Hello,

We supply own-label toys to a large retail chain, which reopens our prices every spring. For next season they want a radio-controlled gecko that climbs walls, with a handheld remote. We expect 200,000 sets a year. The complete set should leave the factory for no more than 8 euros, and we will be asked for a little less each year after.

Children from six up will drive it on painted walls, doors and glass, and on the floor. It should go forwards and backwards, turn both ways, climb at 0.2 m/s and stay where it is when the keys are released. We want eleven minutes on the wall from one charge. The supply in the gecko is to be rechargeable, 3.7 V, and charged from USB-C. The remote must take ordinary AAA cells.

It has to look alive: lit eyes, legs that move as it runs, and a tail that swings. With the tail straight the gecko must stay within 400 x 200 x 50 mm. The remote must stay within 110 x 70 x 35 mm for small hands. The whole set, with batteries, should weigh 150 g.

These toys get rough treatment. A child pressing on the snout with 10 N must do no damage. Sooner or later the toy will also drop off the wall, so we would like it to survive 1.5 m onto a hard floor.

It will be sold in Europe, so EN 71 and EN IEC 62115 apply. Batteries that can be changed must be behind a cover that needs a tool, and its screw must stay with the cover.

Please tell us plainly where you cannot meet something.

Kind regards

**Design reasoning**

## What holding a wall asks for

With thin moulded walls I estimate the gecko at 112 g, or 1.1 N. Drag on whatever slides along the wall adds about 0.4 N, so the tyres must pull 1.5 N. At a friction of 0.45 they need 1.5 / 0.45 = 3.3 N pressing them on, and this must still be there when the cell is low.

| Way to hold on | At this size | Verdict |
|---|---|---|
| Propeller thrust | 3.3 N from a 60 mm propeller takes 3.3^1.5 / √(2 x 1.2 x 0.0028) = 73 W, about 20 A at 3.7 V | no |
| Sticky feet | lose grip on dusty paint; every foot must peel and land | no |
| Suction under the belly | about 5.6 W | chosen |

The sealed area is about 43.5 x 99 mm, or 42 cm² with its round corners. At 1,200 Pa it gives 5.0 N. The lower belly bump takes about 0.6 N and the skirt up to 0.2 N, which leaves 4.2 N on the tyres. I estimate 3.4 N at 3.3 V, so the friction needed rises from 0.36 to 0.44.

## Wheels drive, legs only wag

Walking legs would lift the body and open the seal. A bare 1.7 mm gap round the 285 mm edge leaks 0.6 x 484 mm² x 45 m/s = 13 l/s, which at 1,200 Pa is 16 W. The fan's shaft gives 3.7 W. The belly therefore stays at a fixed height on two wheels, and a fabric skirt closes the gap. Two motors also serve the price better than a motor for every leg.

The wheels steer like a tank's. Set abreast, their drives would not fit: each motor's rear end passes the centreline by 1.4 mm, and the fan needs the middle. I put one drive 15 mm ahead of the fan and its twin, turned half a turn, 15 mm behind. One set of moulds serves both. The price is some skidding in turns.

The body rocks about the line between the tyres and rests on one of two bumps, 0.6 mm off the wall.

## The fan

The 8.5 x 20 mm coreless motor stands shaft down. Its top is at 29.7 mm, well inside the 50 mm height. The 28 mm impeller at 35,000 rpm has a tip speed of π x 0.028 x 583 = 51 m/s, good for about 1,400 Pa at low flow. It has nine vanes under a 1.5 mm disc, with 0.5 mm to the frame above and to the belly below. Frame and impeller are acetal, which hardly swells in damp air. The motor sheds 5.6 - 3.7 = 1.9 W as heat and has no torque to spare; its temperature over eleven minutes must be worked out, and a larger motor fitted if it runs too hot.

## Torque, speed and the moving parts

| Axis | Needs | Has |
|---|---|---|
| Fan | 1 mN·m | motor rated 1 mN·m, peak 1.4 |
| Each wheel | 1.5 N x 10 mm / 2 = 7.5 mN·m, plus under 0.5 for a leg pair | 10 mN·m rated, 40 stalled |
| Leg pairs | under 2 mN·m, or 0.09 N in the rod | crank on the wheel |
| Tail | nothing | swings freely |

Three spur stages, 9:36, 9:36 and 9:45, give 80:1. At 290 rpm the 20 mm tyre runs at 0.30 m/s. At 3.3 V I expect about 245 rpm, or 0.26 m/s.

A stalled wheel puts 40 / 6.75 = 5.9 N on the last teeth, which are 1.9 mm wide: about 35 MPa. Damp PA6 yields near 45, a thin margin for repeated stalls, so the board must limit the stall current. If the tyres took all the suction, each would carry 2.5 N. This load overhangs the case, so the outer axle bore carries 3.4 N on 2 x 1.2 mm, or 1.4 MPa. At 0.03 m/s that is 0.04 MPa·m/s; dry acetal takes about 0.1, so plain bores are enough.

A 4.8 mm crank on each wheel works a 23 mm lever, so a leg pair swings 12 degrees each way. With the body level the soles are 3 mm off the wall. When it rocks onto a bump, the farthest toe comes within about 1 mm, and the end of a straight tail can rub on the wall; its keels, now 1.5 mm off, must be raised. The nine tail links turn on upright pins, 21 degrees each way and 38 at the root.

## Materials and processes at 200,000 sets

| Pieces | Material | Process and what it asks |
|---|---|---|
| Back shell, chassis, head, jaw, tongue, remote housings, door, keys | ABS | injection moulding; thin even walls, draft |
| Legs | flexible polyurethane; still ABS in the model | injection moulding |
| Tail links | PP | injection moulding; pins and eyes along the draw, so no slides |
| Gear cases, covers, output gears, hubs, crosspieces, rods, fan frame, impeller | acetal | injection moulding; gears and impeller gated evenly round the bore |
| Pinions, compound gears | PA6 | injection moulding, gated on a face clear of the teeth |
| Eye lenses | PC | injection moulding, polished cavity |
| Tyres | silicone | pressed in a mould |
| Skirt | coated fabric | formed hot, then trimmed |
| Axles | C10C steel | cold headed with a collar |
| Cell contacts | spring steel | stamped, nickel plated |
| Boards | FR4 | etched, drilled, reflowed |

Motors, cells, lamps, switches, sockets, gear pins and screws are bought.

## Power and leads

The fan takes 1.5 A, the wheels 0.2 A each, and the lamps and radio the rest: about 2 A. Eleven minutes use 2 x 11/60 = 0.37 Ah of the 0.5 Ah pouch cell. The cell lies behind the fan and the board ahead of it. A three-place switch selects off, floor or wall, and the fan runs only on "wall". A resettable fuse cuts off a jammed fan.

Leads run from the board to the cell, three motors and two eyes. None crosses a moving joint. At rest the wheel motors are shorted, which slows a slide but can't stop it; friction must hold 1.1 N x 10 mm / 2 = 5.5 mN·m at each wheel.

## The remote

Two AAA cells end to end are 89 mm long before contacts, too long for this housing. They lie side by side under the key board. The door hooks in at one end and is held by a captive M2 screw at the other.

## Putting it together

Fan unit and drives are built separately and screwed into the chassis from above. Board, cell, legs, rods and head follow, then the plugs and the tail links, which snap in from above. The back shell closes it with five screws from below, and the skirt is glued on last. The lithium cell is not meant to be changed.

## Check against the brief

The model that follows doesn't have the flexible legs, the tail link that lets go, the raised tail keels or the limit on the stall current yet; its release waits for all four.

| Target | Verdict |
|---|---|
| Climb and hold on paint, doors, glass | to be tested; needs friction 0.44 at 3.3 V, and more if the flexible legs are heavier; the 0.45 assumed leaves hardly any room for that, so suction must rise or mass fall |
| 0.2 m/s | met by calculation: 0.26 at 3.3 V |
| Stay put with keys released | to be tested; there is no brake, and one must be added if friction doesn't hold |
| Drive on the floor, steer both ways | met on the floor: skidding at a friction of 1 takes 5.5 of each wheel's 10 mN·m; turns on the wall to be tested, as the tyres skid, and the grip left for the weight worked out first |
| 11 minutes on the wall | to be tested; uses 73% of the cell |
| 3.7 V, USB-C, AAA cells | met |
| Lit eyes, moving legs, swinging tail | met for eyes and legs; the tail has no drive and swings only when the body does, so it needs a link to the rear legs if that is too little |
| Gecko 400 x 200 x 50 mm | met: 358 x 174 x 42 |
| Remote 110 x 70 x 35 mm | met: 98 x 60 x 31 |
| Set at 150 g | missed: estimated 172 g, 112 for the gecko and 60 for the remote, of which the two AAA cells are 22. Question to the buyer: may the set weigh this, plus what the flexible legs add? |
| 10 N on the snout | to be tested; at most about 17 N at the jaw's rear lug, an estimated 12 MPa in the jaw |
| 1.5 m drop | missed if it lands on a foot or the tail; landings on head, wheels or back still to be worked out and tested |
| EN 71, EN IEC 62115 | to be tested, noise included; captive door screw provided |
| 8 euros | not costed, nor is the yearly cut, and both need quotes before release; served by twin drives, slide-free tail links, and no brakes or encoders |

The drop brings 0.112 x 9.81 x 1.5 = 1.6 J. I estimate that a leg yields from 15 N on its foot, and the first tail link from 0.15 N·m. The legs also have no stops of their own. A fore-and-aft push on a foot reaches the thin link rod and the 2 mm axle about 68 / 23 = 3 times as large. Thicker legs would help but add to a mass that is already over. The legs must instead be moulded in a flexible polyurethane, with walls and screw bosses worked out so that a foot springs back before leg, rod or axle is damaged; this may cost some money and mass. The back shell keeps the first tail link from lifting out of its eye. The second must therefore snap out of the first before that one yields, and press back in; legs and tail both need drop tests.

design.py (build123d, millimetres) builds the pieces and their assembly, and ends with product, the parts list, where each made piece names the folder of its shop programs. Its other words: bodies: what moves as one, the first standing still; joins: how the copies of a body hold; joints: a tree, each at 0 in the pose drawn; stops: copies that meet at the end of a range; loops: pins that close a linkage; couples: gears, screws, belts and cables; rolls: how it runs on the floor; cables: drawn only; order: each copy with the way it comes from, and how far; show: about six seconds of the product at work; along: threaded on before the wire is fixed; yearly: how many are made in a year; spec: the ratings, loads, sizes and flows of such a product; drives: what moves each axis. Part 1 of 3:

FILE: design.py
"""Radio-controlled wall-climbing gecko with its remote. The head points to -Y; the origin is on the floor under the fan."""

import functools
import math
from bisect import bisect
from itertools import accumulate

from build123d import *


def tan(angle):
    return math.tan(math.radians(angle))


def polar(radius, angle, centre=(0, 0)):
    return centre[0] + radius * math.cos(math.radians(angle)), centre[1] + radius * math.sin(math.radians(angle))


def flipped(points):
    """The same points on the other side of the spine."""
    return [(-x, y) for x, y in reversed(points)]


def whole(half):
    """A symmetric outline from its one half."""
    return half + [p for p in flipped(half) if p[0]]


def hexagon(centre, radius, turn=0):
    return [polar(radius, turn + 60 * k, centre) for k in range(6)]


def oblong(x0, x1, y0, y1):
    return [(x0, y0), (x1, y0), (x1, y1), (x0, y1)]


def around(centre, wide, long):
    return oblong(centre[0] - wide / 2, centre[0] + wide / 2, centre[1] - long / 2, centre[1] + long / 2)


def strip(start, end, width):
    """The outline of a rib or groove between two places."""
    way = math.degrees(math.atan2(end[1] - start[1], end[0] - start[0]))
    return [polar(width / 2, way + turn, at) for at, turn in ((start, 90), (start, -90), (end, -90), (end, 90))]


# ---------------------------------------------------------------- sizes: common
WALL = 1
DRAFT, SLIGHT_DRAFT = 1, 0.6
SIDES = (1, -1)
SCREW_D, SCREW_L, SCREW_PITCH, SCREW_HEAD = 1.7, 5, 0.64, 3.2  # tapping screws for plastics
FLANGE_D, FLANGE_T = 5.2, 0.4  # of the screws that keep a bar or rod on its pin
PILOT, PILOT_DEPTH, CLEAR, BOSS = 1.25, 5, 1.9, 3.6
WELL, WELL_BORE, WELL_FLOOR, SEAT = 5.8, 3.9, 1, 0.5  # a screw well, and the recess that centres a boss on it
LEAD_IN, GATE_DISH = 0.3, 0.3  # the chamfer of a pin or eye, and the recess that keeps a pin gate's pip under a face

# ---------------------------------------------------------------- sizes: back shell
SHELL_ROWS = [(-88, 16, 3, 30, 4.2), (-76, 18, 3, 32.8, 3.6), (-66, 22, 3, 35.3, 2.8), (-55, 27.5, 3, 37.2, 2.2), (-35, 31.8, 3, 38.4, 2.15), (-12, 33.5, 3, 38.7, 2.4),
              (15, 33.5, 3, 38, 2.4), (35, 32, 3, 35.7, 2.3), (50, 29.5, 3, 33.3, 2.3), (62, 26, 3, 30.6, 2.5), (77, 20.5, 3, 26.8, 3), (90, 14.5, 3, 23.6, 3.2)]
SHELL_FRONT, SHELL_REAR, SHELL_END_LEAN = -85, 87, 22
SHELL_RIM = [(-80, 24), (-66, 21.5), (-56, 27), (-45, 7), (-26, 7), (-22, 11), (-17, 8), (-4, 8), (-2, 6), (45, 6), (57.5, 22.8), (68, 22.8), (73, 21)]  # y, z: arches clear the legs
SHELL_WALL, SHELL_RIM_EXTRA, RELIEF = 1, 0.15, 0.55  # the wall grows from the crown to the rim
CARAPACE = [(0, 62), (7, 62), (9.5, 42), (14.5, 5), (17.5, -9), (24, -22), (23.5, -39), (19.5, -45), (14.5, -41), (17.5, -57), (15.6, -73), (14.4, -73), (9.5, -57), (12.5, -53), (11, -51.5), (6.5, -56), (0, -56)]
NAPE = [(0, -60), (3, -60), (3.7, -64), (7, -63), (12.5, -81.5), (0, -81.5)]
RUMP = [(0, 66), (6, 66), (8.5, 83), (0, 83)]
FLANK_PLATES = [[(18, 5), (20.5, -8), (27, -19), (36, -21), (36, -14), (29, -3), (24.5, 2), (20.5, 10)],
                [(15.3, 26), (18.3, 13), (22.5, 13), (26, 5), (30.2, 0), (30.2, 21), (24, 28), (14.5, 31.5)],
                [(14, 35), (24, 31.5), (30, 25), (29.6, 30.5), (23.5, 37.5), (13.2, 41)],
                [(12.7, 44.5), (23, 41), (28.8, 34.5), (26, 50), (22, 65), (12, 72), (9.5, 64)]]
FENDER = [(-47, 27.5), (-25, 27.5), (-23.5, 2), (-56, 2)]  # y, z
SILL = [(0, 12.5), (46, 12.5), (50, 2), (-3.5, 2)]  # y, z
FENDER_SLASHES, SLASH_W = [[(30, -28), (28.9, -35)], [(27.7, -37), (26.2, -42), (27.2, -47.5)]], 0.7
CREST_HEX, CREST_RING, CREST_GROOVE = (0, -42), (11.3, 8.6), (13.4, 12.5)
MID_HEX, MID_RING, MID_TRIANGLE, RUMP_HEX, RUMP_HEX_R = (0, -10.5), (7.8, 6.2), [(0, -6.5), (2.3, -12.3), (0, -12.3)], (0, 49.5), 5.4
SPINE_FIELDS = [[(0, 3.5), (8, 3.5), (22.3, -23.5), (21.2, -37), (17.5, -38.3), (10.3, -17), (11.3, -10), (6, 0.5), (0, 0.5)],
                [(0, 7.5), (8, 13.5), (8, 17.5), (0, 11.5)], [(0, 23), (8.8, 32.5), (8, 42), (0, 33)], [(0, -71), (3.5, -71), (7, -79), (0, -79)]]
FLANK_FIELDS = [[(16, 49.5), (23.3, 45.5), (18.8, 61), (12.3, 65)], [(23, 15), (28, 12.5), (28, 14.8), (23, 17.3)], [(23, 21.5), (28, 18.5), (28, 20.8), (23, 23.8)]]
RUMP_STUD = [(0, 46.8), (2.2, 48.2), (2.2, 50.8), (0, 52.2)]
FLANK_STUDS = [[(19.3, -30.5), (20.4, -29), (20.6, -25.7), (19.5, -24.3), (18.3, -25.7), (18.2, -29)], [(19, -22.5), (19.6, -20.8), (17.8, -17.3), (16.7, -18.3), (17.3, -21.8)]]
SHELL_POSTS, SHELL_POST_Z = whole([(16.5, -51.5), (18, 51.5)]), 20
NAPE_POST, NAPE_POST_D, NAPE_SEAT, NAPE_RIM = (0, -81.3), 4.4, 20.5, 1.5  # ties the jaw to the shell, so that shell and deck carry the head between them

# ---------------------------------------------------------------- sizes: legs (left ones; rows along X)
PIVOT_Y, LEG_SWING, LEG_WALL = 71, 12.3, 1.1
SOLE, PALM_TOP, TOE_TOP, TOE_D, TOE_DIMPLE, FINGER_W, PALM_R, WEB_R = 3, 7.3, 8.7, 6.6, 4, 3.8, 7, 1.5
PALM_RING, PALM_SPOKE = (9, 11.8), (1.4, 10)  # a ring rib under the wrist; width and reach of its spokes
CAP_TOP, CAP_D, CAP_DIMPLE, WRIST_TOP, DIMPLE_DEPTH = 27, 7.2, 4.4, 10, 0.5
KNEE_HEX, WRIST_HEX = (5.4, CAP_TOP - 0.9), (6.3, WRIST_TOP - 1.2)  # corner radius and top of the hexagons under the round caps
FRONT_LEG = dict(
    pivot=-PIVOT_Y, knee=(36.5, -65.5), foot=(64.2, -80), toes=[(76.5, -75.5), (79.4, -87), (72, -94.6), (60.4, -95.2), (52.2, -85.6)],
    upper=[(7.5, -77, -65, 6.8, 17.8, 2.7), (18, -77, -64, 6.8, 19.5, 2.7), (24, -76.5, -62.5, 8.8, 23, 2.6), (30, -75, -60.5, 11.5, 25.6, 2.6), (38, -72.3, -59.5, 13.2, 25.8, 2.7)],
    lower=[(38, -72.3, -59.5, 13.2, 25.8, 2.7), (43, -73.6, -61.3, 12.2, 23.6, 2.5), (50, -76.8, -64.3, 6.2, 18.3, 2.5), (56, -79, -66, 2.4, 14.3, 2.5), (63.5, -80, -67.5, 2.4, 12.5, 2.5)],
    rim=[(18, 7.5), (38, 14.3), (42, 13.8), (55.5, SOLE)], reach=(-81, -50), scales=[(18.5, -70.4), (23, -69.7), (27.5, -68.5)])
REAR_LEG = dict(
    pivot=PIVOT_Y, knee=(41.6, 72.2), foot=(68, 68.7), toes=[(73, 83.6), (83.6, 76), (82.5, 62.6), (73.4, 54), (61, 55.2)],
    upper=[(8.5, 64.5, 77.5, 6.8, 16.5, 2.7), (18, 63.5, 78.5, 6.8, 19, 2.7), (25, 62.5, 79.5, 6.4, 24.2, 2.7), (33, 62.5, 80, 5.8, 25.8, 2.7), (41.6, 64.5, 79.5, 7.6, 25.8, 2.7)],
    lower=[(41.6, 64.5, 79.5, 7.6, 25.8, 2.7), (47, 63.5, 78.5, 5.2, 25, 2.5), (55, 61.5, 76.5, 2.4, 18.8, 2.5), (64.5, 62.5, 74.5, 2.4, 11.5, 2.5)],
    rim=[(20, 7.5), (33, 6.6), (41.6, 9), (55.5, SOLE)], reach=(50, 90), scales=[(25, 71), (29.5, 71.2), (34, 71.5)])
SHOULDER_DOME, WRIST_DOME, CREASE, SCALE_SIZE, SCALE_RISE = 6, 4.5, 0.5, (3.2, 2.6), 0.35
BAR_Z, BAR_T, BAR_W, BAR_SCREW, LEVER = 9.6, 1.8, 5.6, 15.5, 23  # the crosspiece
BAR_PAD_D, BAR_SEAT = 7.4, 10  # round each leg's screw
BAR_HUB_D, BAR_HUB, PIVOT_D, PLAY = 7, (8.4, 12.6), 4, 0.2
PEG_D, PEG_END, ROD_NOTCH = 3.4, 7.4, (19.8, 27.6, 12)

# ---------------------------------------------------------------- sizes: head
LIP_Z = 22
HEAD_LEVELS = {  # height: half outline from the snout to the nape
    21: [(0, -145), (6.3, -143.3), (11, -137.7), (15.2, -128.5), (18, -117), (17.9, -106), (15.2, -95.5), (9.5, -88.5), (0, -86.5)],
    25.5: [(0, -144.2), (6.2, -142.8), (10.5, -137.4), (14.8, -128.2), (17.7, -117), (17.6, -106), (14.8, -96), (9.1, -89.2), (0, -87.2)],
    30: [(0, -139), (5.7, -139.3), (10, -135.6), (14.2, -127.2), (17.1, -116.8), (17, -106.2), (14.2, -96.7), (8.6, -90.6), (0, -88.8)],
    34.7: [(0, -130.6), (5.5, -131.7), (10.8, -132.2), (14.3, -125), (16.6, -116), (16.3, -106.6), (13.2, -98.3), (7.9, -93.5), (0, -92)],
    39.2: [(0, -122.8), (5.5, -124), (11.3, -125.5), (14.2, -120.8), (15.6, -114.5), (15.2, -107.3), (12.2, -101.2), (7.1, -98.2), (0, -97.4)],
    41.8: [(0, -116), (5, -116.8), (10, -118.5), (12.4, -116.4), (13.4, -112.6), (13, -108.2), (10.2, -104.7), (5.8, -103.2), (0, -103)]}
JAW_LEVELS = {
    23: [(0, -150.5), (6.6, -148.5), (10.8, -140.5), (15, -129.3), (18, -117), (17.9, -106), (15.2, -95.5), (9.5, -88.5), (0, -86.5)],
    18: [(0, -150.1), (6.3, -148.1), (10, -140.2), (13.6, -129.2), (16.8, -117), (16.8, -106.2), (14.2, -96.2), (8.8, -89.8), (0, -88)],
    13.5: [(0, -149.5), (5.7, -147.6), (8.7, -140), (11.3, -129), (14.1, -117), (14.1, -106.6), (11.9, -97.5), (7.4, -92.2), (0, -90.6)],
    10.2: [(0, -148.6), (4.9, -146.8), (7.1, -139.7), (8.6, -129), (10.4, -117), (10.5, -107), (8.9, -99.4), (5.6, -95), (0, -93.8)],
    8: [(0, -146.4), (3.4, -145), (4.6, -139.3), (5.2, -129), (5.8, -117), (5.8, -107.5), (5, -101.5), (3.2, -98.6), (0, -98)]}
MOUTH_CORNER, GAPE = -122.5, 24  # the jaw falls away from here at this angle
EYE_AT, EYE_YAW, EYE_TILT, EYE_SLANT = (14.7, -124, 29.7), 15, 15, 24
EYE_CHORD, EYE_RISE, EYE_BULGE, EYE_FLANGE, EYE_BEVEL, CHEEK_WALL = 13.5, 5.6, 0.9, 0.9, 24, 1.1
EYEBALL_R, EYEBALL_RISE = 2.6, 1.6
BROW = [(-138.3, 6, 8.4, 26, 29.2), (-136, 5, 9.8, 27.5, 31.9), (-131, 5, 11.3, 32, 36), (-125, 5.5, 12.8, 36, 39.8), (-119, 6.5, 13.4, 38.5, 42.2), (-112, 8, 12.6, 38.5, 41.4)]  # y, from x, to x, base, top
NOSTRIL, NOSTRIL_D, EAR, EAR_D = (7.2, -140.2), 1.6, (18.2, -106.5, 29), 2.6
TONGUE_HALF, TONGUE_RISE, MOUTH_T = [(0, -26), (2.4, -26), (5.8, -12), (6.3, -2), (0, -2)], 1.3, 1.1
HEAD_POSTS, NECK_SCREWS = [(6.5, -111), (-6.5, -111)], [(0, -96.5), (0, -103.5)]
LEAD_NOTCH_X, LEAD_NOTCH_W, LEAD_NOTCH_H = 6.2, 3, 3  # the lamps' leads leave the jaw here
LED_D, LED_FLANGE, LED_L, LED_LEAD, LED_PITCH = 3, 3.8, 5.2, 4, 2.5  # T-1 lamp

# ---------------------------------------------------------------- sizes: tail
TAIL_ROOT, OVER_TAIL = (0, 81.4), 26
# length, half width, lower edge of the scale, ridge, tip of the spike, bend to the right
TAIL = [(11.5, 6, 11, 17.5, 20, 27), (17, 6.5, 11, 18.5, 23.3, 20), (15, 6.5, 11, 18.8, 23.3, 11), (13, 6.2, 11, 18.2, 22.5, 20), (14, 5.8, 11, 17.2, 20.5, 19),
        (14, 5.4, 9.5, 15.6, 18.5, 20), (14, 4.8, 6.6, 12.8, 16.5, 7), (12, 4.2, 6.2, 10.6, 13.2, -3), (17, 3.6, 5.8, 8.8, 10.6, -8)]
TAIL_PINS = [(4.6, 7.5), *[(4.6, 8.5)] * 4, (4.6, 8), (3.8, 6.4), (3.8, 6), (3.8, 5.6)]  # each link's split pin, and the top of the closed eye that it snaps into
ROOT_SWING, TAIL_SWING = 38, 21  # each way, until a scale meets the one before it
SCALE_WALL, SCALE_FRONT, KEEL_T, KEEL_Z = 0.8, 1.3, 1.7, 1.5
SCALE_SHRINK, TIP_SHRINK, SCALE_FALL = 0.9, 0.6, 0.8
RING_Z, RING_WALL, ROOT_RING_WALL, RING_ROOM = 2.8, 1.1, 1.5, 0.4  # the eyes of the links and of the chassis
BARB_Z, BARB, BARB_W, BARB_LAND, PIN_SLIT = RING_Z - PLAY / 2, 0.45, 2.4, 0.2, 1.2  # a barb on each half of a pin catches 0.35 under the eye

# ---------------------------------------------------------------- sizes: chassis, skirt and fan
BELLY_Z, BELLY_X, BELLY_Y, DECK_Z, RIB_TOP, SIDE_TOP = 1.7, 22.6, 47, 6.5, 9.4, 13
FLOOR_TOP, DECK_TOP, STEP_Y = BELLY_Z + WALL, DECK_Z + WALL, BELLY_Y + 0.6
DECK_EDGE = [(BELLY_X, BELLY_Y), (20.5, 55), (12, 59.5), (6.3, 66)]
NECK_EDGE, RIB_END, STERN = [(6.3, 100), (4.6, 108)], 63.5, (6.3, 78.8)  # the stern wall stops the tail's first link
GIRDER_T, GIRDER_Z = 1.6, 2  # under the edges of both decks; pressed from above, they bear on the floor
SIDE_HOLES, SIDE_HOLE_D, SIDE_HOLE_Z = [-41 + 8.2 * k for k in range(6)], 5.8, 8
GRILLE_RINGS, GRILLE_SPOKES, SPOKE_W = [(2, 4.3), (5.3, 7.8)], 3, 1
CROSS_RIB_T, CROSS_RIB_TOP = 1.1, 6.8  # from the drives' feet to both side walls
# A tyre grows 0.2 on its rim and flattens as much under 5 N of suction; the axle's play and the tray's sag take 0.2, which leaves 0.4 under the bumps
BUMP, BUMP_D, BUMP_Z = (11, -33), 3, 0.6
# The skirt's long, flat lip of coated cloth gives at 0.6 N/mm, so that it bears under 0.2 N; suction holds its brim to the wall when the body rocks
SKIRT_T, SKIRT_FLANGE, SKIRT_ANGLE, SKIRT_BEND, SKIRT_BRIM, SKIRT_X, SKIRT_Y, SKIRT_CORNER = 0.25, 4, 18, 1, 1, 17.3, 45, 3
IMPELLER_D, VANES, VANE_Z, VANE_H, VANE_EYE, VANE_SWEEP, IMPELLER_HUB = 28, 9, 3.2, 3.5, 6.5, 38, 2.8
IMPELLER_T = 1.5  # a thick disc, which the vanes' pull at speed doesn't dish into the frame
BORE_FLOOR = 0.8  # of the blind bores that set impeller, pinion and wheel hub on their shafts' ends
FRAME_Z, FRAME_T, FRAME_R, FRAME_SLOT_R, FRAME_SLOT = 8.7, 1, 14.5, 12.2, 52
FAN_EARS, EAR_T = [polar(18.5, -45), polar(18.5, 135)], 1.5
FAN_MOTOR, DRIVE_MOTOR = (8.5, 20, 3), (7, 16, 2.5)  # coreless motors: diameter, length, nose
SHAFT_D, SHAFT_OUT, SHAFT_KNURL, MOTOR_GRIP, FAN_SLEEVE = 1, 5, (1.2, 4.8), 2.9, 7.5
KEEPER_T, KEEPER_W, KEEPER_GAP = 1.6, 6, 0.3  # a rib behind each motor keeps it in its seat
TIGHT, MOTOR_TIGHT, FAN_TIGHT, PIN_TIGHT, TYRE_STRETCH = 0.05, 0.07, 0.09, 0.01, 0.5  # interferences

# ---------------------------------------------------------------- sizes: wheel drive (X away from the fan, Y up, Z outward)
WHEEL_D, RIM_W, RIM_D, TRACK, STAGGER, TREAD_RIBS = 20, 4, 16, 50, 30, 30
TYRE_INSET = 0.2  # keeps the rubber off the cover and the rod
MODULE, PINION_TEETH, GEAR_TEETH, OUTPUT_TEETH, SHIFT, BACKLASH = 0.3, 9, 36, 45, 0.4, 0.05  # 4 x 4 x 5 = 80 : 1
PINION_ADDENDUM, GEAR_ADDENDUM = 0.8, 1.15  # in modules; long teeth stay in mesh over the play of the bores
TO_SECOND, TO_FIRST, TO_MOTOR = 35, 0, -68  # the way from each shaft to the next
SECOND_AT = polar(MODULE * (PINION_TEETH + OUTPUT_TEETH) / 2 + BACKLASH, TO_SECOND)
FIRST_AT = polar(MODULE * (PINION_TEETH + GEAR_TEETH) / 2 + BACKLASH, TO_FIRST, SECOND_AT)
MOTOR_AT = polar(MODULE * (PINION_TEETH + GEAR_TEETH) / 2 + BACKLASH, TO_MOTOR, FIRST_AT)
PINION_Z, FIRST_Z, SECOND_Z, OUTPUT_Z = 1.2, 1.5, 3.2, 4.7
PINION_W, GEAR_W, COMPOUND_W, OUTPUT_W, END_PLAY = SHAFT_OUT + BORE_FLOOR - PINION_Z, 1.2, 3.4, 1.9, 0.1
CASE_FLOOR, CASE_H, CASE_BOSS, SLEEVE_L, COVER_T = 1, 7, 1.8, 8.5, 1.2
CASE_X = BELLY_X - WALL - CASE_H
CASE_OUTLINE = [(-8.5, -7), (21, -7), (21, 8), (14.5, 14), (3.2, 14), (-8.5, 4.6)]
CASE_SCREWS = [(10.1, 11.8), (11.8, -4.6)]
INNER_FOOT, OUTER_FEET, FOOT_Y, FOOT_SPAN = (3, -3.2), [(-11.5, 3.9), (24, 3.9)], -3, (1.3, 6.6)  # X, Z: a triangle, with two feet close to the wheel's plane
FEET = [INNER_FOOT, *OUTER_FEET]
GEAR_PIN, GEAR_PIN_Z, BORE_PLAY, PIN_PLAY = (1, 8), -0.8, 0.1, 0.08
AXLE_D, AXLE_CHAMFER, AXLE_BOSS, COLLAR_D, COLLAR_Z = 2, 0.2, 4.2, 3.2, (OUTPUT_Z + OUTPUT_W - GATE_DISH, CASE_H - END_PLAY)
CRANK, CRANK_PIN, ROD_T, ROD_H, EYE_D, EYE_PLAY = 4.8, 2, 1.2, 2.8, 6, 0.4  # the rod floats along the crank pin as the lever swings
WHEEL_Z = (TRACK - RIM_W) / 2 - CASE_X
AXLE = (-CASE_BOSS - 0.2, WHEEL_Z + RIM_W - BORE_FLOOR)  # its inner end stands proud, and takes the force that presses the hub on
ROD_X, ROD_Z = (TRACK + RIM_W - ROD_T) / 2 + CRANK_PIN - PLAY, 8.6
ROD_RUN, ROD_RISE = PIVOT_Y - STAGGER / 2, ROD_Z - (WHEEL_D / 2 - CRANK)
ROD_L, ROD_SWING_IN = math.hypot(ROD_RUN, ROD_RISE), 3
ROD_BEND, ROD_BEND_W = (-2.6, 30), 1.6  # past the tyre the rod turns in to here, and runs midway between the shell's arch and the chassis

# ---------------------------------------------------------------- sizes: electrics of the gecko
BOARD_Z, BOARD_T = 13.5, 1
BOARD_OUTLINE = [(-7.5, -63), (7.5, -63), (12.8, -57), (12.8, -47), (20, -47), (20, -17), (-12.3, -17), (-12.3, -57)]  # its right edge stands clear of the gear case's bosses
BOARD_SCREWS = [(9.6, -52), (-9.6, -52), (16.5, -27)]
SWITCH_Y, SWITCH_SIZE, SWITCH_LEVER, SWITCH_STEP, SWITCH_PINS, SWITCH_LEGS = -52, (10.6, 4.4, 4.5), (2, 1.5, 4), 2, (-3, -1, 1, 3), (-5.1, 5.1)
USB_Y, USB_SIZE, USB_MOUTH = -59, (8.9, 3.2, 7), (8.34, 2.56, 6.2)  # USB Type-C receptacle
USB_LEGS = oblong(-2.4, 2.4, -2.15, 2.15)
# Molex Nano-Fit, JST PH and Molex PicoBlade: length, width and height of the socket, pitch, height with the plug, hole in the board
POWER_PLUG, FAN_PLUG, SIGNAL_PLUG = (5.9, 3.5, 9.6, 2.5, 15, 1.2), (5.9, 4.5, 6, 2, 8, 0.75), (4.3, 3.2, 4.2, 1.25, 5.7, 0.5)
LATCH, KEY_PEG, KEY_PEG_HOLE = (5.2, 2.8, 6), 1.34, 1.3  # of the Nano-Fit socket
SOCKET_Y, EYE_SOCKET = -20.6, (9, -46.8)
POWER_SOCKET, FAN_SOCKET = (10.3, SOCKET_Y), (-2.6, SOCKET_Y)
SIGNAL_SOCKETS = dict(right=(3.9, SOCKET_Y), left=(-9.4, SOCKET_Y), left_eye=EYE_SOCKET, right_eye=(-EYE_SOCKET[0], EYE_SOCKET[1]))
CELL_LEAD, FAN_LEAD, THIN_LEAD = 1, 0.8, 0.6  # over the sleeve: AWG 24, 26 and 30
CELL_SIZE, CELL_X, CELL_Y, CELL_BOARD = (25, 37, 6), -2, 18, 4  # lithium pouch cell 602535
SHELVES, SHELF_Z, SHELF_T, TAPE, TAPES = [(-4, 12.4, 21.2, 26), (-10, 6, 46.4, 56.3)], 13, 1.2, (14, 5, 1), [(3, 23.6), (CELL_X, 50.5)]
CELL_TOP, CELL_PAD, PAD_SQUEEZE, CELL_KEEPER = SHELF_Z + TAPE[2] + CELL_SIZE[2], 2, 0.5, 11  # two ribs of the shell press on foam pads
CRADLE_T, CRADLE_PLAY, CRADLE_TOP, CRADLE_REAR, CRADLE_FRONT = 1.3, 0.3, 21, 12, (7.5, 10)  # walls round the cell's corners, which also shut it off from the legs' arches

# ---------------------------------------------------------------- sizes: remote (X along it, Y to its front edge)
REMOTE_AT, REMOTE_TURN, REMOTE_WALL, SEAM_Z = (-100, 6.5), 85, 1.4, 16
REMOTE_EDGE = [(0, -26), (11, -26.3), (21, -28.7), (30, -34), (38.5, -36.3), (45.5, -33.3), (48.8, -24.5), (48.6, -12.5), (46, 0), (41, 11.5), (33, 19.6), (23.5, 23.4), (15, 23.8), (8, 23.7), (0, 23.6)]
REMOTE_SHOULDER = [(0, -17.5), (10, -17.7), (19, -19), (26.5, -21), (32, -22.3), (36, -21.5), (38.2, -17), (38.3, -9), (36.6, 0), (33, 7.8), (27.3, 13.3), (20, 15.6), (13, 16), (7, 15.8), (0, 15.8)]
REMOTE_SOLE = [(0, -17.5), (10, -17.7), (19, -18.5), (26.5, -19), (31.5, -19), (35, -17.3), (38, -13.3), (40.3, -7), (39.8, 1), (35.5, 9.5), (28.5, 15), (20.5, 16.8), (13, 17), (7, 16.5), (0, 16.5)]
REMOTE_CROWN, REMOTE_CURVE, REMOTE_BASE, PANEL, PANEL_RISE, ISLAND = 30, (290, 500), 3.5, (77, 30.5), 0.5, (29, 15.5)
END_PANEL, GROOVE_W, GROOVE_DEPTH = [(55, 8), (39.5, 8), (42.5, -16), (55, -16)], 0.9, 0.45
KEY_D, SMALL_KEY_D, KEY_PAIR, KEY_PITCH, KEY_TOP, KEY_FLANGE_Z, KEY_TRAVEL = 11, 5.8, 23, 13.2, 31.3, 24.5, 0.25
KEYS = [((-KEY_PAIR, KEY_PITCH / 2), 90), ((-KEY_PAIR, -KEY_PITCH / 2), -90), ((KEY_PAIR - KEY_PITCH / 2, 0), 180), ((KEY_PAIR + KEY_PITCH / 2, 0), 0)]
SMALL_KEYS = [(-6, -10), (6, -10)]
LAMP_Y, LAMP_Z, LAMP_NOTCH = 17.3, 17.6, (13.5, 20.8)
REAR_STRIP, REAR_STRIP_TOP = (13, -26.6), 21.5
PAD_BOARD_Z, PAD_BOARD_T, PAD_BOARD = LAMP_Z + 0.25, 1.2, (70, 30)
PAD_BOARD_SCREWS = [(-11, 5), (22, 11), (22, -11), (-32, 0)]
REMOTE_SCREWS = [(20, 17.7), (-20, 17.7), (36, -24), (-36, -24)]
TACT_W, TACT_BODY, TACT_H, TACT_STEM = 6, 3.5, 9.5, 3.5
AAA_D, AAA_L, AAA_PITCH, AAA_Z = 10.3, 44.3, 11.2, 6.6  # IEC R03
AAA_PIP, AAA_PIP_D = 1.2, 3.7
BAY, BAY_TOP, DOOR_END, DOOR_T, BOX_RIM = (28.2, 11.1), 12.1, 34.4, 1.2, 1.9  # half sizes
# Ribs beside each contact stop the cell: 0.65 behind its flat end, and at its shoulder, so that a cell put in the wrong way stays 0.3 off the plus contact
PLUS_STOP, MINUS_STOP, STOP_GAP, STOP_T, STOP_RAMP = 21.1, 22.8, 6.2, 1.15, (1.5, 2.7)
SIGN_X, SIGN, SIGN_RISE = 15, (5, 1), 0.25  # the poles, marked in the bay as EN IEC 62115 asks
DOOR_HEEL, DOOR_TILT, DOOR_TAB = -31.5, 6, (1.5, 6, 1)  # the door is tilted to hook its tab (reach, width, thickness) over a ledge
DOOR_OUTLINE, BOX_OUTLINE = ([(29.2, -12.3), (DOOR_END, -4), (DOOR_END, 4), (29.2, 12.3), (-29.2, 12.3), (heel, 5), (heel, -5), (-29.2, -12.3)] for heel in (DOOR_HEEL, DOOR_HEEL - 1.6))
DOOR_SCREW, DOOR_CUP, DOOR_CUP_Z, DOOR_HOLE = (31.6, 0), 2.8, 2.7, 1.7  # the screw's thread is wound through the hole, and its neck stays in it
M2, M2_PITCH, M2_HEAD, M2_L, M2_NECK = 2, 0.4, (3.5, 1.3), 5, (1.4, 2)  # captive screw
NUT_AF, NUT_H, NUT_Z = 4, 1.6, DOOR_CUP_Z + 1.2  # ISO 4032 M2
CONTACT_X, CONTACT_W, CONTACT_T, CONTACT_LEG, CONTACT_R, CONTACT_SLANT, CONTACT_LIP = 27.6, 5, 0.2, 4.4, 1, 38, 5
MINUS_IN = 0.6  # the minus contacts stand further in, to follow the shortest R03 cell; a jig holds all four noses within 0.15 while they are soldered


# ---------------------------------------------------------------- features
def post(at, d, root, end, draft=DRAFT, mode=Mode.ADD):
    """Round bosses or holes along Z, of diameter d at their end and wider toward their root."""
    radii = [d / 2 + abs(end - root) * tan(draft), d / 2][::1 if end > root else -1]
    with Locations(*[(x, y, (root + end) / 2) for x, y in at]):
        if draft:
            Cone(*radii, abs(end - root), mode=mode)
        else:
            Cylinder(d / 2, abs(end - root), mode=mode)


def bore(at, d, z0, z1):
    post(at, d, z0, z1, 0, Mode.SUBTRACT)


def pilot(at, mouth, floor, mode=Mode.SUBTRACT):
    """Cored holes for tapping screws."""
    post(at, PILOT, mouth, floor, SLIGHT_DRAFT, mode)


def pad(outlines, z0, z1, draft=0, radius=0, mode=Mode.ADD, on=Plane.XY, inset=0):
    """Outlines drawn at z0 and extruded to z1, narrowing by the draft."""
    with BuildSketch(on.offset(z0)) as sketch:
        for outline in outlines:
            clockwise = sum((b[0] - a[0]) * (b[1] + a[1]) for a, b in zip(outline, outline[1:] + outline[:1])) > 0
            Polygon(*outline[::-1 if clockwise else 1], align=None)
        if radius:
            fillet(sketch.vertices(), radius)
        if inset:
            offset(amount=-inset, kind=Kind.INTERSECTION)
    extrude(sketch.sketch, amount=abs(z1 - z0), dir=on.z_dir * (z1 - z0), taper=draft, mode=mode)


def across(outline, half=200, mode=Mode.ADD):
    """A side view (y, z) extruded to both sides of the spine."""
    pad([outline], -half, half, mode=mode, on=Plane.YZ)


def dimpled(at, rings, dimple):
    """Turned studs from rings (diameter, z), each with a shallow dimple in its top."""
    top = rings[-1][1]
    with BuildPart(mode=Mode.PRIVATE) as stud:
        with BuildSketch(Plane.XZ):
            Polygon((0, rings[0][1]), *[(d / 2, z) for d, z in rings], (dimple / 2, top), (dimple / 2 - DIMPLE_DEPTH, top - DIMPLE_DEPTH), (0, top - DIMPLE_DEPTH), align=None)
        revolve(axis=Axis.Z)
    with Locations(*at):
        add(stud.part)

# ---------------------------------------------------------------- sculpted bodies
def arch(x, y0, y1, base, top, n, slope):
    """A section across X: y0 to y1 wide at its base, rising to top. n: 2 an ellipse, 3 full, 6 nearly square. Its sides lean in by slope."""
    y, half, high = (y0 + y1) / 2, (y1 - y0) / 2, top - base
    lean = min(slope * high, 0.6 * half)
    turns = [k * math.pi / 400 for k in range(401)]
    rise = [abs(math.sin(t)) ** (2 / n) if 0 < k < 400 else 0 for k, t in enumerate(turns)]
    fine = [(y + (half - lean * r) * math.copysign(abs(math.cos(t)) ** (2 / n), math.cos(t)), base + high * r) for t, r in zip(turns, rise)]
    run = [0, *accumulate(math.dist(a, b) for a, b in zip(fine, fine[1:]))]
    points, spans = [fine[0]], 12
    for s in (run[-1] * k / spans for k in range(1, spans)):
        i = bisect(run, s) - 1
        points.append([a + (b - a) * (s - run[i]) / (run[i + 1] - run[i]) for a, b in zip(fine[i], fine[i + 1])])
    ways = [Vector(0, -lean, way * high).normalized() * (run[-1] / spans) for way in (1, -1)]
    curve = Edge.make_spline([Vector(x, *p) for p in (*points, fine[-1])], ways, parameters=list(range(spans + 1)), scale=False)
    return Wire([curve, Edge.make_line((x, y0, base), (x, y1, base))])


def domed(row, depth):
    """Rows that close an end over depth."""
    x, y0, y1, base, top, n = row
    y = (y0 + y1) / 2
    return [(x + depth * (1 - math.sqrt(1 - f * f)), y + (y0 - y) * f, y + (y1 - y) * f, base, base + (top - base) * f, n)
            for f in (0.2, 0.3, 0.4, 0.5, 0.6, 0.7, 0.8, 0.87, 0.93, 0.97, 1)]


def even(rows, count):
    """Rows at even steps, on curves that pass through the given ones and never overshoot them."""
    steps = [math.hypot(b[0] - a[0], max(abs(v - u) for u, v in zip(a[1:5], b[1:5]))) for a, b in zip(rows, rows[1:])]
    rates = [[(v - u) / h for u, v in zip(a, b)] for a, b, h in zip(rows, rows[1:], steps)]
    slopes = [rates[0], *([2 * p * q / (p + q) if p * q > 0 else 0 for p, q in zip(a, b)] for a, b in zip(rates, rates[1:])), rates[-1]]
    out = []
    for i in range(count):
        s, k = i * sum(steps) / (count - 1), 0
        while k < len(steps) - 1 and s > steps[k]:
            s, k = s - steps[k], k + 1
        t, h = s / steps[k], steps[k]
        out.append([(1 + 2 * t) * (1 - t) ** 2 * a + t * (1 - t) ** 2 * h * p + t * t * (3 - 2 * t) * b + t * t * (t - 1) * h * q
                    for a, b, p, q in zip(rows[k], rows[k + 1], slopes[k], slopes[k + 1])])
    return out


def body(rows, wall=0.0, start=0, end=0, draft=2.0, count=16, at=Plane.XY):
    """A smooth hump along X through rows (x, y0, y1, base, top, n). start, end: the depth of a dome at that end.
    With a wall it is the room inside, which reaches lower than the base; a negative wall gives a raised skin."""
    stations = [rows[0][0] + start, *(row[0] for row in rows[1:-1]), rows[-1][0] - end]

    def slope(k, i):
        a, b = max(k - 1, 0), min(k + 1, len(rows) - 1)
        return math.hypot(1, (rows[b][i] - rows[a][i]) / (stations[b] - stations[a]))

    rows = [(x, y0 + wall * slope(k, 1), y1 - wall * slope(k, 2), base, top - wall * slope(k, 4), n) for k, (x, y0, y1, base, top, n) in enumerate(rows)]
    if start:
        rows = domed((rows[0][0] + wall, *rows[0][1:]), start - wall) + rows[1:]
    if end:
        rows = rows[:-1] + domed((rows[-1][0] - wall, *rows[-1][1:]), wall - end)[::-1]
    rows = even(rows, count)
    near = [(rows[max(k - 1, 0)], rows[min(k + 1, count - 1)]) for k in range(count)]
    steep = [min(math.hypot(1, max(abs(b[1] - a[1]), abs(b[2] - a[2])) / (b[0] - a[0])), 4) for a, b in near]
    return Solid.make_loft([at * arch(x, y0, y1, base - wall / 3, top, n, tan(draft) * s) for (x, y0, y1, base, top, n), s in zip(rows, steep)])


def spine(rows):
    """Rows (y, half width, base, top, n) of a body that is symmetric about the gecko's spine."""
    return [(y, -half, half, base, top, n) for y, half, base, top, n in rows]


ALONG = Plane((0, 0, 0), x_dir=(0, 1, 0), z_dir=(0, 0, 1))


def stack(levels, wall=0.0):
    """A smooth cup through closed outlines, from its rim to its flat crown. Each level lists the points (x, y, z) of its +X half, from -Y to +Y.
    With a wall it is the room inside, which reaches past the rim."""
    rings = [[Vector(*p) for p in level] + [Vector(-x, y, z) for x, y, z in level[-2:0:-1]] for level in levels]
    up, last, wires = math.copysign(1, levels[-1][0][2] - levels[0][0][2]), len(rings) - 1, []
    for k, ring in enumerate(rings):
        points = []
        for i, point in enumerate(ring):
            out = (ring[(i + 1) % len(ring)] - ring[i - 1]).cross(rings[min(k + 1, last)][i] - rings[max(k - 1, 0)][i]).normalized() * up
            out = Vector(out.X, out.Y, up / 3) if k == 0 else Vector(out.X / 2, out.Y / 2, up) if k == last else out
            points.append(point - out * wall)
        points = points[len(ring) // 2:] + points[:len(ring) // 2]
        wires.append(Wire([Edge.make_spline(points, periodic=True, parameters=list(range(len(ring) + 1)))]))
    return Solid.make_loft(wires)


def at_heights(levels):
    return [[(x, y, z) for x, y in outline] for z, outline in levels.items()]


def shelled(outside, hollow):
    """A thin-walled piece: its outer body less all that is open on its inner side."""
    with BuildPart() as piece:
        add(outside)
        add(hollow, mode=Mode.SUBTRACT)
    return piece.part


def other_hand(part):
    with BuildPart() as piece:
        mirror(part, about=Plane.YZ)
    return piece.part


# ---------------------------------------------------------------- back shell
def shell_body(wall=0.0, narrower=0.0):
    return body(spine([(y, half - narrower, *rest) for y, half, *rest in SHELL_ROWS]), wall, count=14, at=ALONG)


def shell_ends(wall=0.0):
    """The side view between the shell's leaning end faces."""
    inset, front, rear = wall / math.cos(math.radians(SHELL_END_LEAN)), SHELL_RIM[0][1], SHELL_RIM[-1][1]
    return [(SHELL_FRONT + inset + (z - front) * tan(SHELL_END_LEAN), z) for z in (50, 0)] + [(SHELL_REAR - inset - (z - rear) * tan(SHELL_END_LEAN), z) for z in (0, 50)]


def both_sides(outlines):
    return outlines + [flipped(outline) for outline in outlines]


@functools.cache
def shell_outside():
    with BuildPart() as armour:
        pad([whole(CARAPACE), whole(NAPE), whole(RUMP)], 20, 45)
        pad(both_sides(FLANK_PLATES), 4, 45, DRAFT / 2)
        pad([hexagon(CREST_HEX, CREST_GROOVE[0])], 10, 46, mode=Mode.SUBTRACT)
        pad([hexagon(CREST_HEX, CREST_GROOVE[1])], 20, 45)
        fields = [*map(whole, SPINE_FIELDS), *both_sides(FLANK_FIELDS), hexagon(CREST_HEX, CREST_RING[0]), hexagon(MID_HEX, MID_RING[0]), hexagon(RUMP_HEX, RUMP_HEX_R, 30)]
        pad(fields, 10, 46, mode=Mode.SUBTRACT)
        pad([whole(RUMP_STUD), *both_sides(FLANK_STUDS), hexagon(CREST_HEX, CREST_RING[1]), hexagon(MID_HEX, MID_RING[1])], 20, 45)
        pad([whole(MID_TRIANGLE)], 10, 46, mode=Mode.SUBTRACT)
        bore([polar(1.2, 90 + 120 * k, CREST_HEX) for k in range(3)], 1.2, 30, 46)
        across(FENDER, 40)
        across(SILL, 40)
        pad(both_sides([line + [(x - SLASH_W, y) for x, y in reversed(line)] for line in FENDER_SLASHES]), 10, 46, mode=Mode.SUBTRACT)
        add(shell_body(-RELIEF), mode=Mode.INTERSECT)
    with BuildPart() as outside:
        add(shell_body())
        add(armour.part)
        across(shell_ends(), mode=Mode.INTERSECT)
    return outside.part


@functools.cache
def shell_hollow():
    with BuildPart() as hollow:
        add(shell_body(SHELL_WALL, SHELL_RIM_EXTRA))
        across(shell_ends(SHELL_WALL), mode=Mode.INTERSECT)
        across([(-200, -50), (200, -50), (200, SHELL_RIM[-1][1]), *SHELL_RIM[::-1], (-200, SHELL_RIM[0][1])])
        post(SHELL_POSTS, BOSS, 40, SHELL_POST_Z, mode=Mode.SUBTRACT)
        pad([oblong(-KEEPER_W / 2, KEEPER_W / 2, FAN_MOTOR[0] / 3, FAN_MOTOR[0] / 3 + KEEPER_T)], 40, FAN_MOTOR_Z + FAN_MOTOR[1] + KEEPER_GAP, SLIGHT_DRAFT, mode=Mode.SUBTRACT)  # keeps the fan motor down
        pad([around(at, CELL_KEEPER, KEEPER_T) for at in TAPES], 40, CELL_TOP + CELL_PAD - PAD_SQUEEZE, DRAFT / 2, mode=Mode.SUBTRACT)  # keep the cell down
        post([NAPE_POST], NAPE_POST_D, 40, NAPE_SEAT, SLIGHT_DRAFT, Mode.SUBTRACT)
        pad([oblong(-NAPE_POST_D / 2 + 0.2, NAPE_POST_D / 2 - 0.2, SHELL_FRONT + 0.3, NAPE_POST[1])], 40, SHELL_RIM[0][1], DRAFT / 2, mode=Mode.SUBTRACT)
        pilot(SHELL_POSTS, SHELL_POST_Z - 1, SHELL_POST_Z + PILOT_DEPTH + 1, Mode.ADD)
        pilot([NAPE_POST], NAPE_SEAT - 1, NAPE_SEAT + PILOT_DEPTH + 2, Mode.ADD)
    return hollow.part


def make_back_shell():
    return shelled(shell_outside(), shell_hollow())


# ---------------------------------------------------------------- legs
def limb(leg, wall=0.0):
    """Upper and lower limb, with the crease between them."""
    x, y0, y1, base, top, n = leg["upper"][-1]
    crease = [(x + way * 2.5, y0 + CREASE, y1 - CREASE, base, top - CREASE, n) for way in (-1, 1)]
    upper, lower = leg["upper"][:-1] + [(x - 0.6, y0, y1, base, top, n)], [(x + 0.6, y0, y1, base, top, n)] + leg["lower"][1:]
    if wall > 0:
        return [body(upper, wall, start=SHOULDER_DOME), body(lower, wall, end=WRIST_DOME)]
    return [body(upper, start=SHOULDER_DOME), body(crease, count=2), body(lower, end=WRIST_DOME)]


def finger_ways(leg):
    """Directions from the wrist to the five toes, and to the four webs between them."""
    ways = [math.degrees(math.atan2(y - leg["foot"][1], x - leg["foot"][0])) for x, y in leg["toes"]]
    return ways, [way - (way - following) % 360 / 2 for way, following in zip(ways, ways[1:])]


def palm(leg, width, radius, web, z0, z1, angle):
    """The star of five fingers round the wrist, with round webs between them."""
    ways, webs = finger_ways(leg)
    star = []
    for toe, way, gap in zip(leg["toes"], ways, webs + [ways[-1] - 30]):
        star += [polar(width / 2, way + 90, toe), polar(width / 2, way - 90, toe), polar(radius, gap, leg["foot"])]
    star.append(polar(radius, ways[0] + 30, leg["foot"]))
    with BuildSketch(Plane.XY.offset(z0)) as hand:
        Polygon(*star[::-1], align=None)
        fillet([corner for corner in hand.vertices() if any(math.dist((corner.X, corner.Y), at) < 0.01 for at in star[2:-2:3])], web)
    with BuildPart(mode=Mode.PRIVATE) as fingers:
        extrude(hand.sketch, amount=z1 - z0, dir=(0, 0, 1))
        draft(fingers.faces().sort_by(Axis.Z)[1:-1], Plane.XY.offset(z0), angle)
    add(fingers.part)


def leg_outside(leg):
    with BuildPart() as scales:
        pad([oblong(x - SCALE_SIZE[0] / 2, x + SCALE_SIZE[0] / 2, y - SCALE_SIZE[1] / 2, y + SCALE_SIZE[1] / 2) for x, y in leg["scales"]], 15, 30, radius=0.8)
        add(body(leg["upper"], -SCALE_RISE, start=SHOULDER_DOME), mode=Mode.INTERSECT)
    with BuildPart() as outside:
        add(limb(leg))
        add(scales.part)
        pad([hexagon(leg["knee"], KNEE_HEX[0])], CAP_TOP - 7, KNEE_HEX[1], 4)
        dimpled([leg["knee"]], [(CAP_D, KNEE_HEX[1] - 0.1), (CAP_D - 0.2, CAP_TOP - 0.3), (CAP_D - 0.8, CAP_TOP)], CAP_DIMPLE)
        palm(leg, FINGER_W, PALM_R, WEB_R, SOLE - 0.5, PALM_TOP, 3)
        dimpled(leg["toes"], [(TOE_D + 0.1, SOLE - 0.7), (TOE_D - 0.2, TOE_TOP - 0.5), (TOE_D - 1.2, TOE_TOP)], TOE_DIMPLE)
        pad([hexagon(leg["foot"], WRIST_HEX[0])], SOLE - 0.3, WRIST_HEX[1], 4)
        dimpled([leg["foot"]], [(CAP_D + 0.4, WRIST_HEX[1] - 0.1), (CAP_D + 0.2, WRIST_TOP - 0.3), (CAP_D - 0.4, WRIST_TOP)], TOE_DIMPLE)
        post([(LEVER, leg["pivot"])], PEG_D + 2, PEG_END - 1, BAR_SEAT + 2, 0)
    return outside.part


def leg_hollow(leg):
    screw, peg, seat = (BAR_SCREW, leg["pivot"]), (LEVER, leg["pivot"]), BAR_Z + BAR_T
    x, y0, y1, base, top, n = leg["upper"][-1]
    inward = -math.copysign(14, leg["pivot"])
    with BuildPart() as hollow:
        add(limb(leg, LEG_WALL))
        add(body([(x + way * 2, y0 + CREASE, y1 - CREASE, base, top - CREASE, n) for way in (-1, 1)], LEG_WALL, count=2))
        pad([[(-10, 0), (leg["rim"][-1][0], 0), *leg["rim"][::-1], (-10, leg["rim"][0][1])]], -leg["reach"][1], -leg["reach"][0], on=Plane.XZ)
        pad([oblong(-100, 200, -200, 200)], -50, SOLE)
        post(leg["toes"], TOE_D - 2.4, SOLE - 1, TOE_TOP - 1.5)
        palm(leg, FINGER_W - 2.2, PALM_R - 1.6, WEB_R + 0.7, SOLE - 1, PALM_TOP - 1, DRAFT)
        post([leg["foot"]], 6, SOLE - 1, WRIST_TOP - 1.9)
        with BuildPart(mode=Mode.SUBTRACT):  # a ring rib with a spoke to each web ties the fingers together
            post([leg["foot"]], PALM_RING[1], CAP_TOP / 2, SOLE, SLIGHT_DRAFT)
            pad([strip(polar(PALM_RING[0] / 2, gap, leg["foot"]), polar(PALM_SPOKE[1], gap, leg["foot"]), PALM_SPOKE[0]) for gap in finger_ways(leg)[1]], PALM_TOP, SOLE, SLIGHT_DRAFT)
            post([leg["foot"]], PALM_RING[0], SOLE, CAP_TOP / 2, SLIGHT_DRAFT, Mode.SUBTRACT)
        pad([oblong(0, 14, leg["pivot"] - BAR_W / 2 - 0.4, leg["pivot"] + BAR_W / 2 + 0.4)], 5, seat + 0.1, DRAFT)  # the crosspiece enters here
        pad([oblong(*ROD_NOTCH[:2], leg["pivot"], leg["pivot"] + inward)], 5, ROD_NOTCH[2], DRAFT)  # the rod enters here
        post([screw], BOSS, 30, seat, mode=Mode.SUBTRACT)
        post([peg], PEG_D + 0.7, 30, seat, SLIGHT_DRAFT, mode=Mode.SUBTRACT)
        post([peg], PEG_D - 0.08, seat, PEG_END + LEAD_IN, SLIGHT_DRAFT, Mode.SUBTRACT)
        post([peg], PEG_D - 0.08 - 2 * LEAD_IN, PEG_END + LEAD_IN, PEG_END, 45, Mode.SUBTRACT)
        pilot([screw], seat - 1, seat + PILOT_DEPTH - 0.5, Mode.ADD)
        pilot([peg], PEG_END - 1, PEG_END + PILOT_DEPTH + 1, Mode.ADD)
    return hollow.part


@functools.cache
def make_left_front_leg():
    return shelled(leg_outside(FRONT_LEG), leg_hollow(FRONT_LEG))


@functools.cache
def make_left_rear_leg():
    return shelled(leg_outside(REAR_LEG), leg_hollow(REAR_LEG))


def make_right_front_leg():
    return other_hand(make_left_front_leg())


def make_right_rear_leg():
    return other_hand(make_left_rear_leg())


# ---------------------------------------------------------------- head
def eye_plane(side):
    """On the flat of the cheek: X along the eye's upper edge, Y down, Z outward."""
    out = Vector(side * math.cos(math.radians(EYE_YAW)), -math.sin(math.radians(EYE_YAW)), tan(EYE_TILT)).normalized()
    level = Plane((side * EYE_AT[0], *EYE_AT[1:]), x_dir=out.cross(Vector(0, 0, 1)), z_dir=out)
    return Plane(level.location * Rot(0, 0, side * EYE_SLANT))


def eye_outline(grow=0.0):
    with BuildSketch() as eye:
        with BuildLine():
            edge = Line((-EYE_CHORD / 2, -EYE_RISE / 2), (EYE_CHORD / 2, -EYE_RISE / 2))
            ThreePointArc(edge @ 1, (0, EYE_RISE / 2), edge @ 0)
        make_face()
        fillet(eye.vertices(), 0.5)
        if grow:
            offset(amount=grow)
    return eye.sketch


def eye_window(side):
    """The bevelled socket of one lens, which a slide draws out of sideways."""
    with BuildPart() as window:
        extrude(eye_plane(side).offset(-CHEEK_WALL) * eye_outline(0.05), amount=CHEEK_WALL + 0.3, taper=-EYE_BEVEL)
    return window.part


def head_body(wall=0.0):
    with BuildPart() as head:
        add(stack(at_heights(HEAD_LEVELS), wall))
        for side in SIDES:
            if not wall:
                add(body([(y, *sorted((side * x0, side * x1)), base, top, 2.2) for y, x0, x1, base, top in BROW], count=10, at=ALONG))
        for side in SIDES:
            pad([oblong(-40, 40, -40, 40)], -CHEEK_WALL if wall else 0, 20, mode=Mode.SUBTRACT, on=eye_plane(side))
    return head.part


@functools.cache
def head_outside():
    with BuildPart() as outside:
        add(head_body())
        bore(whole([NOSTRIL]), NOSTRIL_D, LIP_Z + 1, 40)
        bore(whole([EAR[:2]]), EAR_D, EAR[2], 50)
        add([eye_window(side) for side in SIDES], mode=Mode.SUBTRACT)
    return outside.part


@functools.cache
def head_hollow():
    with BuildPart() as hollow:
        add(head_body(WALL))
        pad([oblong(-100, 100, -200, 0)], -50, LIP_Z)
        post(HEAD_POSTS, BOSS - 0.1, 45, LIP_Z - SEAT, SLIGHT_DRAFT, mode=Mode.SUBTRACT)
        pilot(HEAD_POSTS, LIP_Z - 1, LIP_Z + PILOT_DEPTH + 1, Mode.ADD)
    return hollow.part


def make_head():
    return shelled(head_outside(), head_hollow())

def make_eye_lens():
    with BuildPart() as lens:
        extrude(eye_outline(), amount=-CHEEK_WALL)
        loft([eye_outline().face(), Pos(0, 0, EYE_BULGE * 0.65) * scale(eye_outline(), 0.75, about=(0, 0, 0)).face(), Pos(0, 0, EYE_BULGE) * scale(eye_outline(), 0.3, about=(0, 0, 0)).face()])
        with Locations((0, 0, EYEBALL_RISE - EYEBALL_R)):
            Sphere(EYEBALL_R, arc_size1=5, rotation=(0, 0, 30), align=None)
        extrude(Pos(0, 0, -CHEEK_WALL) * eye_outline(EYE_FLANGE), amount=-1)
        post([(0, 0)], LED_D + 2, -CHEEK_WALL - 1, -LED_L + 0.4)  # holds the lamp
        bore([(0, 0)], LED_D + 0.05, -LED_L, -0.4)
    return lens.part


MOUTH = Plane((0, MOUTH_CORNER, LIP_Z)).rotated((GAPE, 0, 0))


def jaw_body(wall=0.0):
    return stack(at_heights(JAW_LEVELS), wall)


@functools.cache
def jaw_outside():
    half, floor = NAPE_POST_D / 2 + NAPE_RIM, NAPE_SEAT - WELL_FLOOR
    with BuildPart() as gussets:
        pad([oblong(side * (half - 1.3), side * (half - 0.1), -92, NAPE_POST[1]) for side in SIDES], LIP_Z, 13, DRAFT / 2)
        across([(-92, LIP_Z), (-92, 13), (NAPE_POST[1] - 1, floor), (NAPE_POST[1] - 1, LIP_Z)], mode=Mode.INTERSECT)
    with BuildPart() as outside:
        add(jaw_body())
        post([NAPE_POST], 2 * half, LIP_Z, floor, 0)  # the lug under the shell's nape
        pad([oblong(-half, half, -90, NAPE_POST[1])], floor, LIP_Z)
        add(gussets.part)
        bore([NAPE_POST], CLEAR, floor, LIP_Z)
        post(NECK_SCREWS, BOSS + 1, 12, DECK_TOP)
        pilot(NECK_SCREWS, DECK_TOP - 1, DECK_TOP + PILOT_DEPTH + 0.5)
        post(HEAD_POSTS, WELL_BORE, 0, LIP_Z - SEAT - WELL_FLOOR, DRAFT / 2, Mode.SUBTRACT)
        bore(HEAD_POSTS, CLEAR, 15, LIP_Z)
    return outside.part


@functools.cache
def jaw_hollow():
    with BuildPart() as hollow:
        add(jaw_body(WALL))
        across([(0, 80), (0, LIP_Z), (MOUTH_CORNER, LIP_Z), (-170, LIP_Z - (170 + MOUTH_CORNER) * tan(GAPE)), (-200, 0), (-200, 80)])
        pad([around((side * LEAD_NOTCH_X, -88), LEAD_NOTCH_W, 8) for side in SIDES], LIP_Z + 1, LIP_Z - LEAD_NOTCH_H, 5)
        post([NAPE_POST], NAPE_POST_D + PLAY / 2, LIP_Z + 1, NAPE_SEAT, 0)
        with BuildPart(mode=Mode.SUBTRACT):  # a keel from the lug to the neck's bosses
            pad([oblong(-0.6, 0.6, NECK_SCREWS[1][1], -86)], 7, LIP_Z, DRAFT / 2)
            across([(NECK_SCREWS[1][1], 7), (NECK_SCREWS[1][1], 13), (NECK_SCREWS[0][1], 13), (-87.2, LIP_Z - 0.5), (-87.2, 7)], mode=Mode.INTERSECT)
        post(NECK_SCREWS, BOSS, 5, DECK_TOP + PILOT_DEPTH + 1.5, mode=Mode.SUBTRACT)
        post(HEAD_POSTS, WELL, 5, LIP_Z, DRAFT / 2, Mode.SUBTRACT)
        post(HEAD_POSTS, BOSS + 0.1, LIP_Z + 1, LIP_Z - SEAT, 0)
        for side in SIDES:  # the floor of the mouth lies on two ribs
            ledge = [(y, LIP_Z + (y - MOUTH_CORNER) * tan(GAPE) - MOUTH_T / math.cos(math.radians(GAPE))) for y in (MOUTH_CORNER - 3, MOUTH_CORNER - 13)]
            with BuildPart(mode=Mode.SUBTRACT):
                pad([oblong(side * 7.4 - 0.6, side * 7.4 + 0.6, ledge[1][0], ledge[0][0])], 8, LIP_Z, DRAFT / 2)
                pad([oblong(-30, 30, -40, 10)], -MOUTH_T, 20, mode=Mode.SUBTRACT, on=MOUTH)
    return hollow.part


def make_jaw():
    return shelled(jaw_outside(), jaw_hollow())


def make_tongue():
    """The floor of the mouth with the tongue on it."""
    with BuildPart() as tongue:
        add(MOUTH.location.inverse() * jaw_body(WALL + 0.1))
        pad([oblong(-30, 30, -40, -0.5)], -MOUTH_T, 0, mode=Mode.INTERSECT)
        pad([whole(TONGUE_HALF)], 0, TONGUE_RISE, 20, 1.5)
        pad([whole([(x * 0.65, y * 0.8 - 2.5) for x, y in TONGUE_HALF])], -MOUTH_T, TONGUE_RISE - MOUTH_T, 20, mode=Mode.SUBTRACT)
    return tongue.part


# ---------------------------------------------------------------- tail
def ring_d(k):
    """Over the eye that holds link k."""
    return TAIL_PINS[k][0] + PLAY + 2 * (RING_WALL if k else ROOT_RING_WALL)


def ring_bore(at, k):
    """The bore for the pin of link k, which has the pin's draft."""
    post([at], TAIL_PINS[k][0] + PLAY, OVER_TAIL, RING_Z, DRAFT / 2, Mode.SUBTRACT)


def scale_roof(k, wall=0.0):
    """The gabled scale of link k, narrower and lower toward the tip."""
    length, half, eaves, ridge = TAIL[k][:4]
    shrink = TIP_SHRINK if k == len(TAIL) - 1 else SCALE_SHRINK
    with BuildPart() as roof:
        for x, w, top in ((SCALE_FRONT - 0.3, half - wall, ridge - wall), (length + 1.5, half * shrink - wall, ridge - SCALE_FALL - wall)):
            with BuildSketch(Plane.YZ.offset(x)):
                Polygon(*whole([(w, eaves - wall), (w - 0.17 * (top - eaves + wall), top - 0.24 * w - 0.3), (0.45 * w, top - 0.3), (0, top)]), align=None)
        loft(ruled=True)
    return roof.part


def scale_plan(k, wall=0.0, nose=10):
    """A scale's front is square, with a flat on each side of its pin, over the barbs. Its rear is raked, so that the next scale meets it flat."""
    length, _, eaves = TAIL[k][:3]
    front, flat = SCALE_FRONT + wall, math.sqrt(TAIL_PINS[k][0] ** 2 - (BARB_W + PLAY) ** 2) / 2 - (eaves - BARB_Z) * tan(DRAFT / 2)
    apex = length + (SCALE_FRONT - wall) / math.cos(math.radians(TAIL_SWING))
    rear = [(apex - 10 * tan(TAIL_SWING), 10), (apex, 0)] if k < len(TAIL) - 1 else [(length - wall, 10)]
    half = ([] if wall else [(-nose, flat), (front, flat)]) + [(front, 10)] + rear
    pad([half + [(x, -y) for x, y in reversed(half) if y]], 0, OVER_TAIL, DRAFT / 2, mode=Mode.INTERSECT, inset=-eaves * tan(DRAFT / 2))


def spike(x, y, base, top, length, width):
    with BuildPart(mode=Mode.PRIVATE) as point:
        with BuildSketch(Plane((x, y, base))):
            Rectangle(length, width)
        with BuildSketch(Plane((x, y, top))):
            Rectangle(1.1, 0.8)
        loft(ruled=True)
    add(point.part)
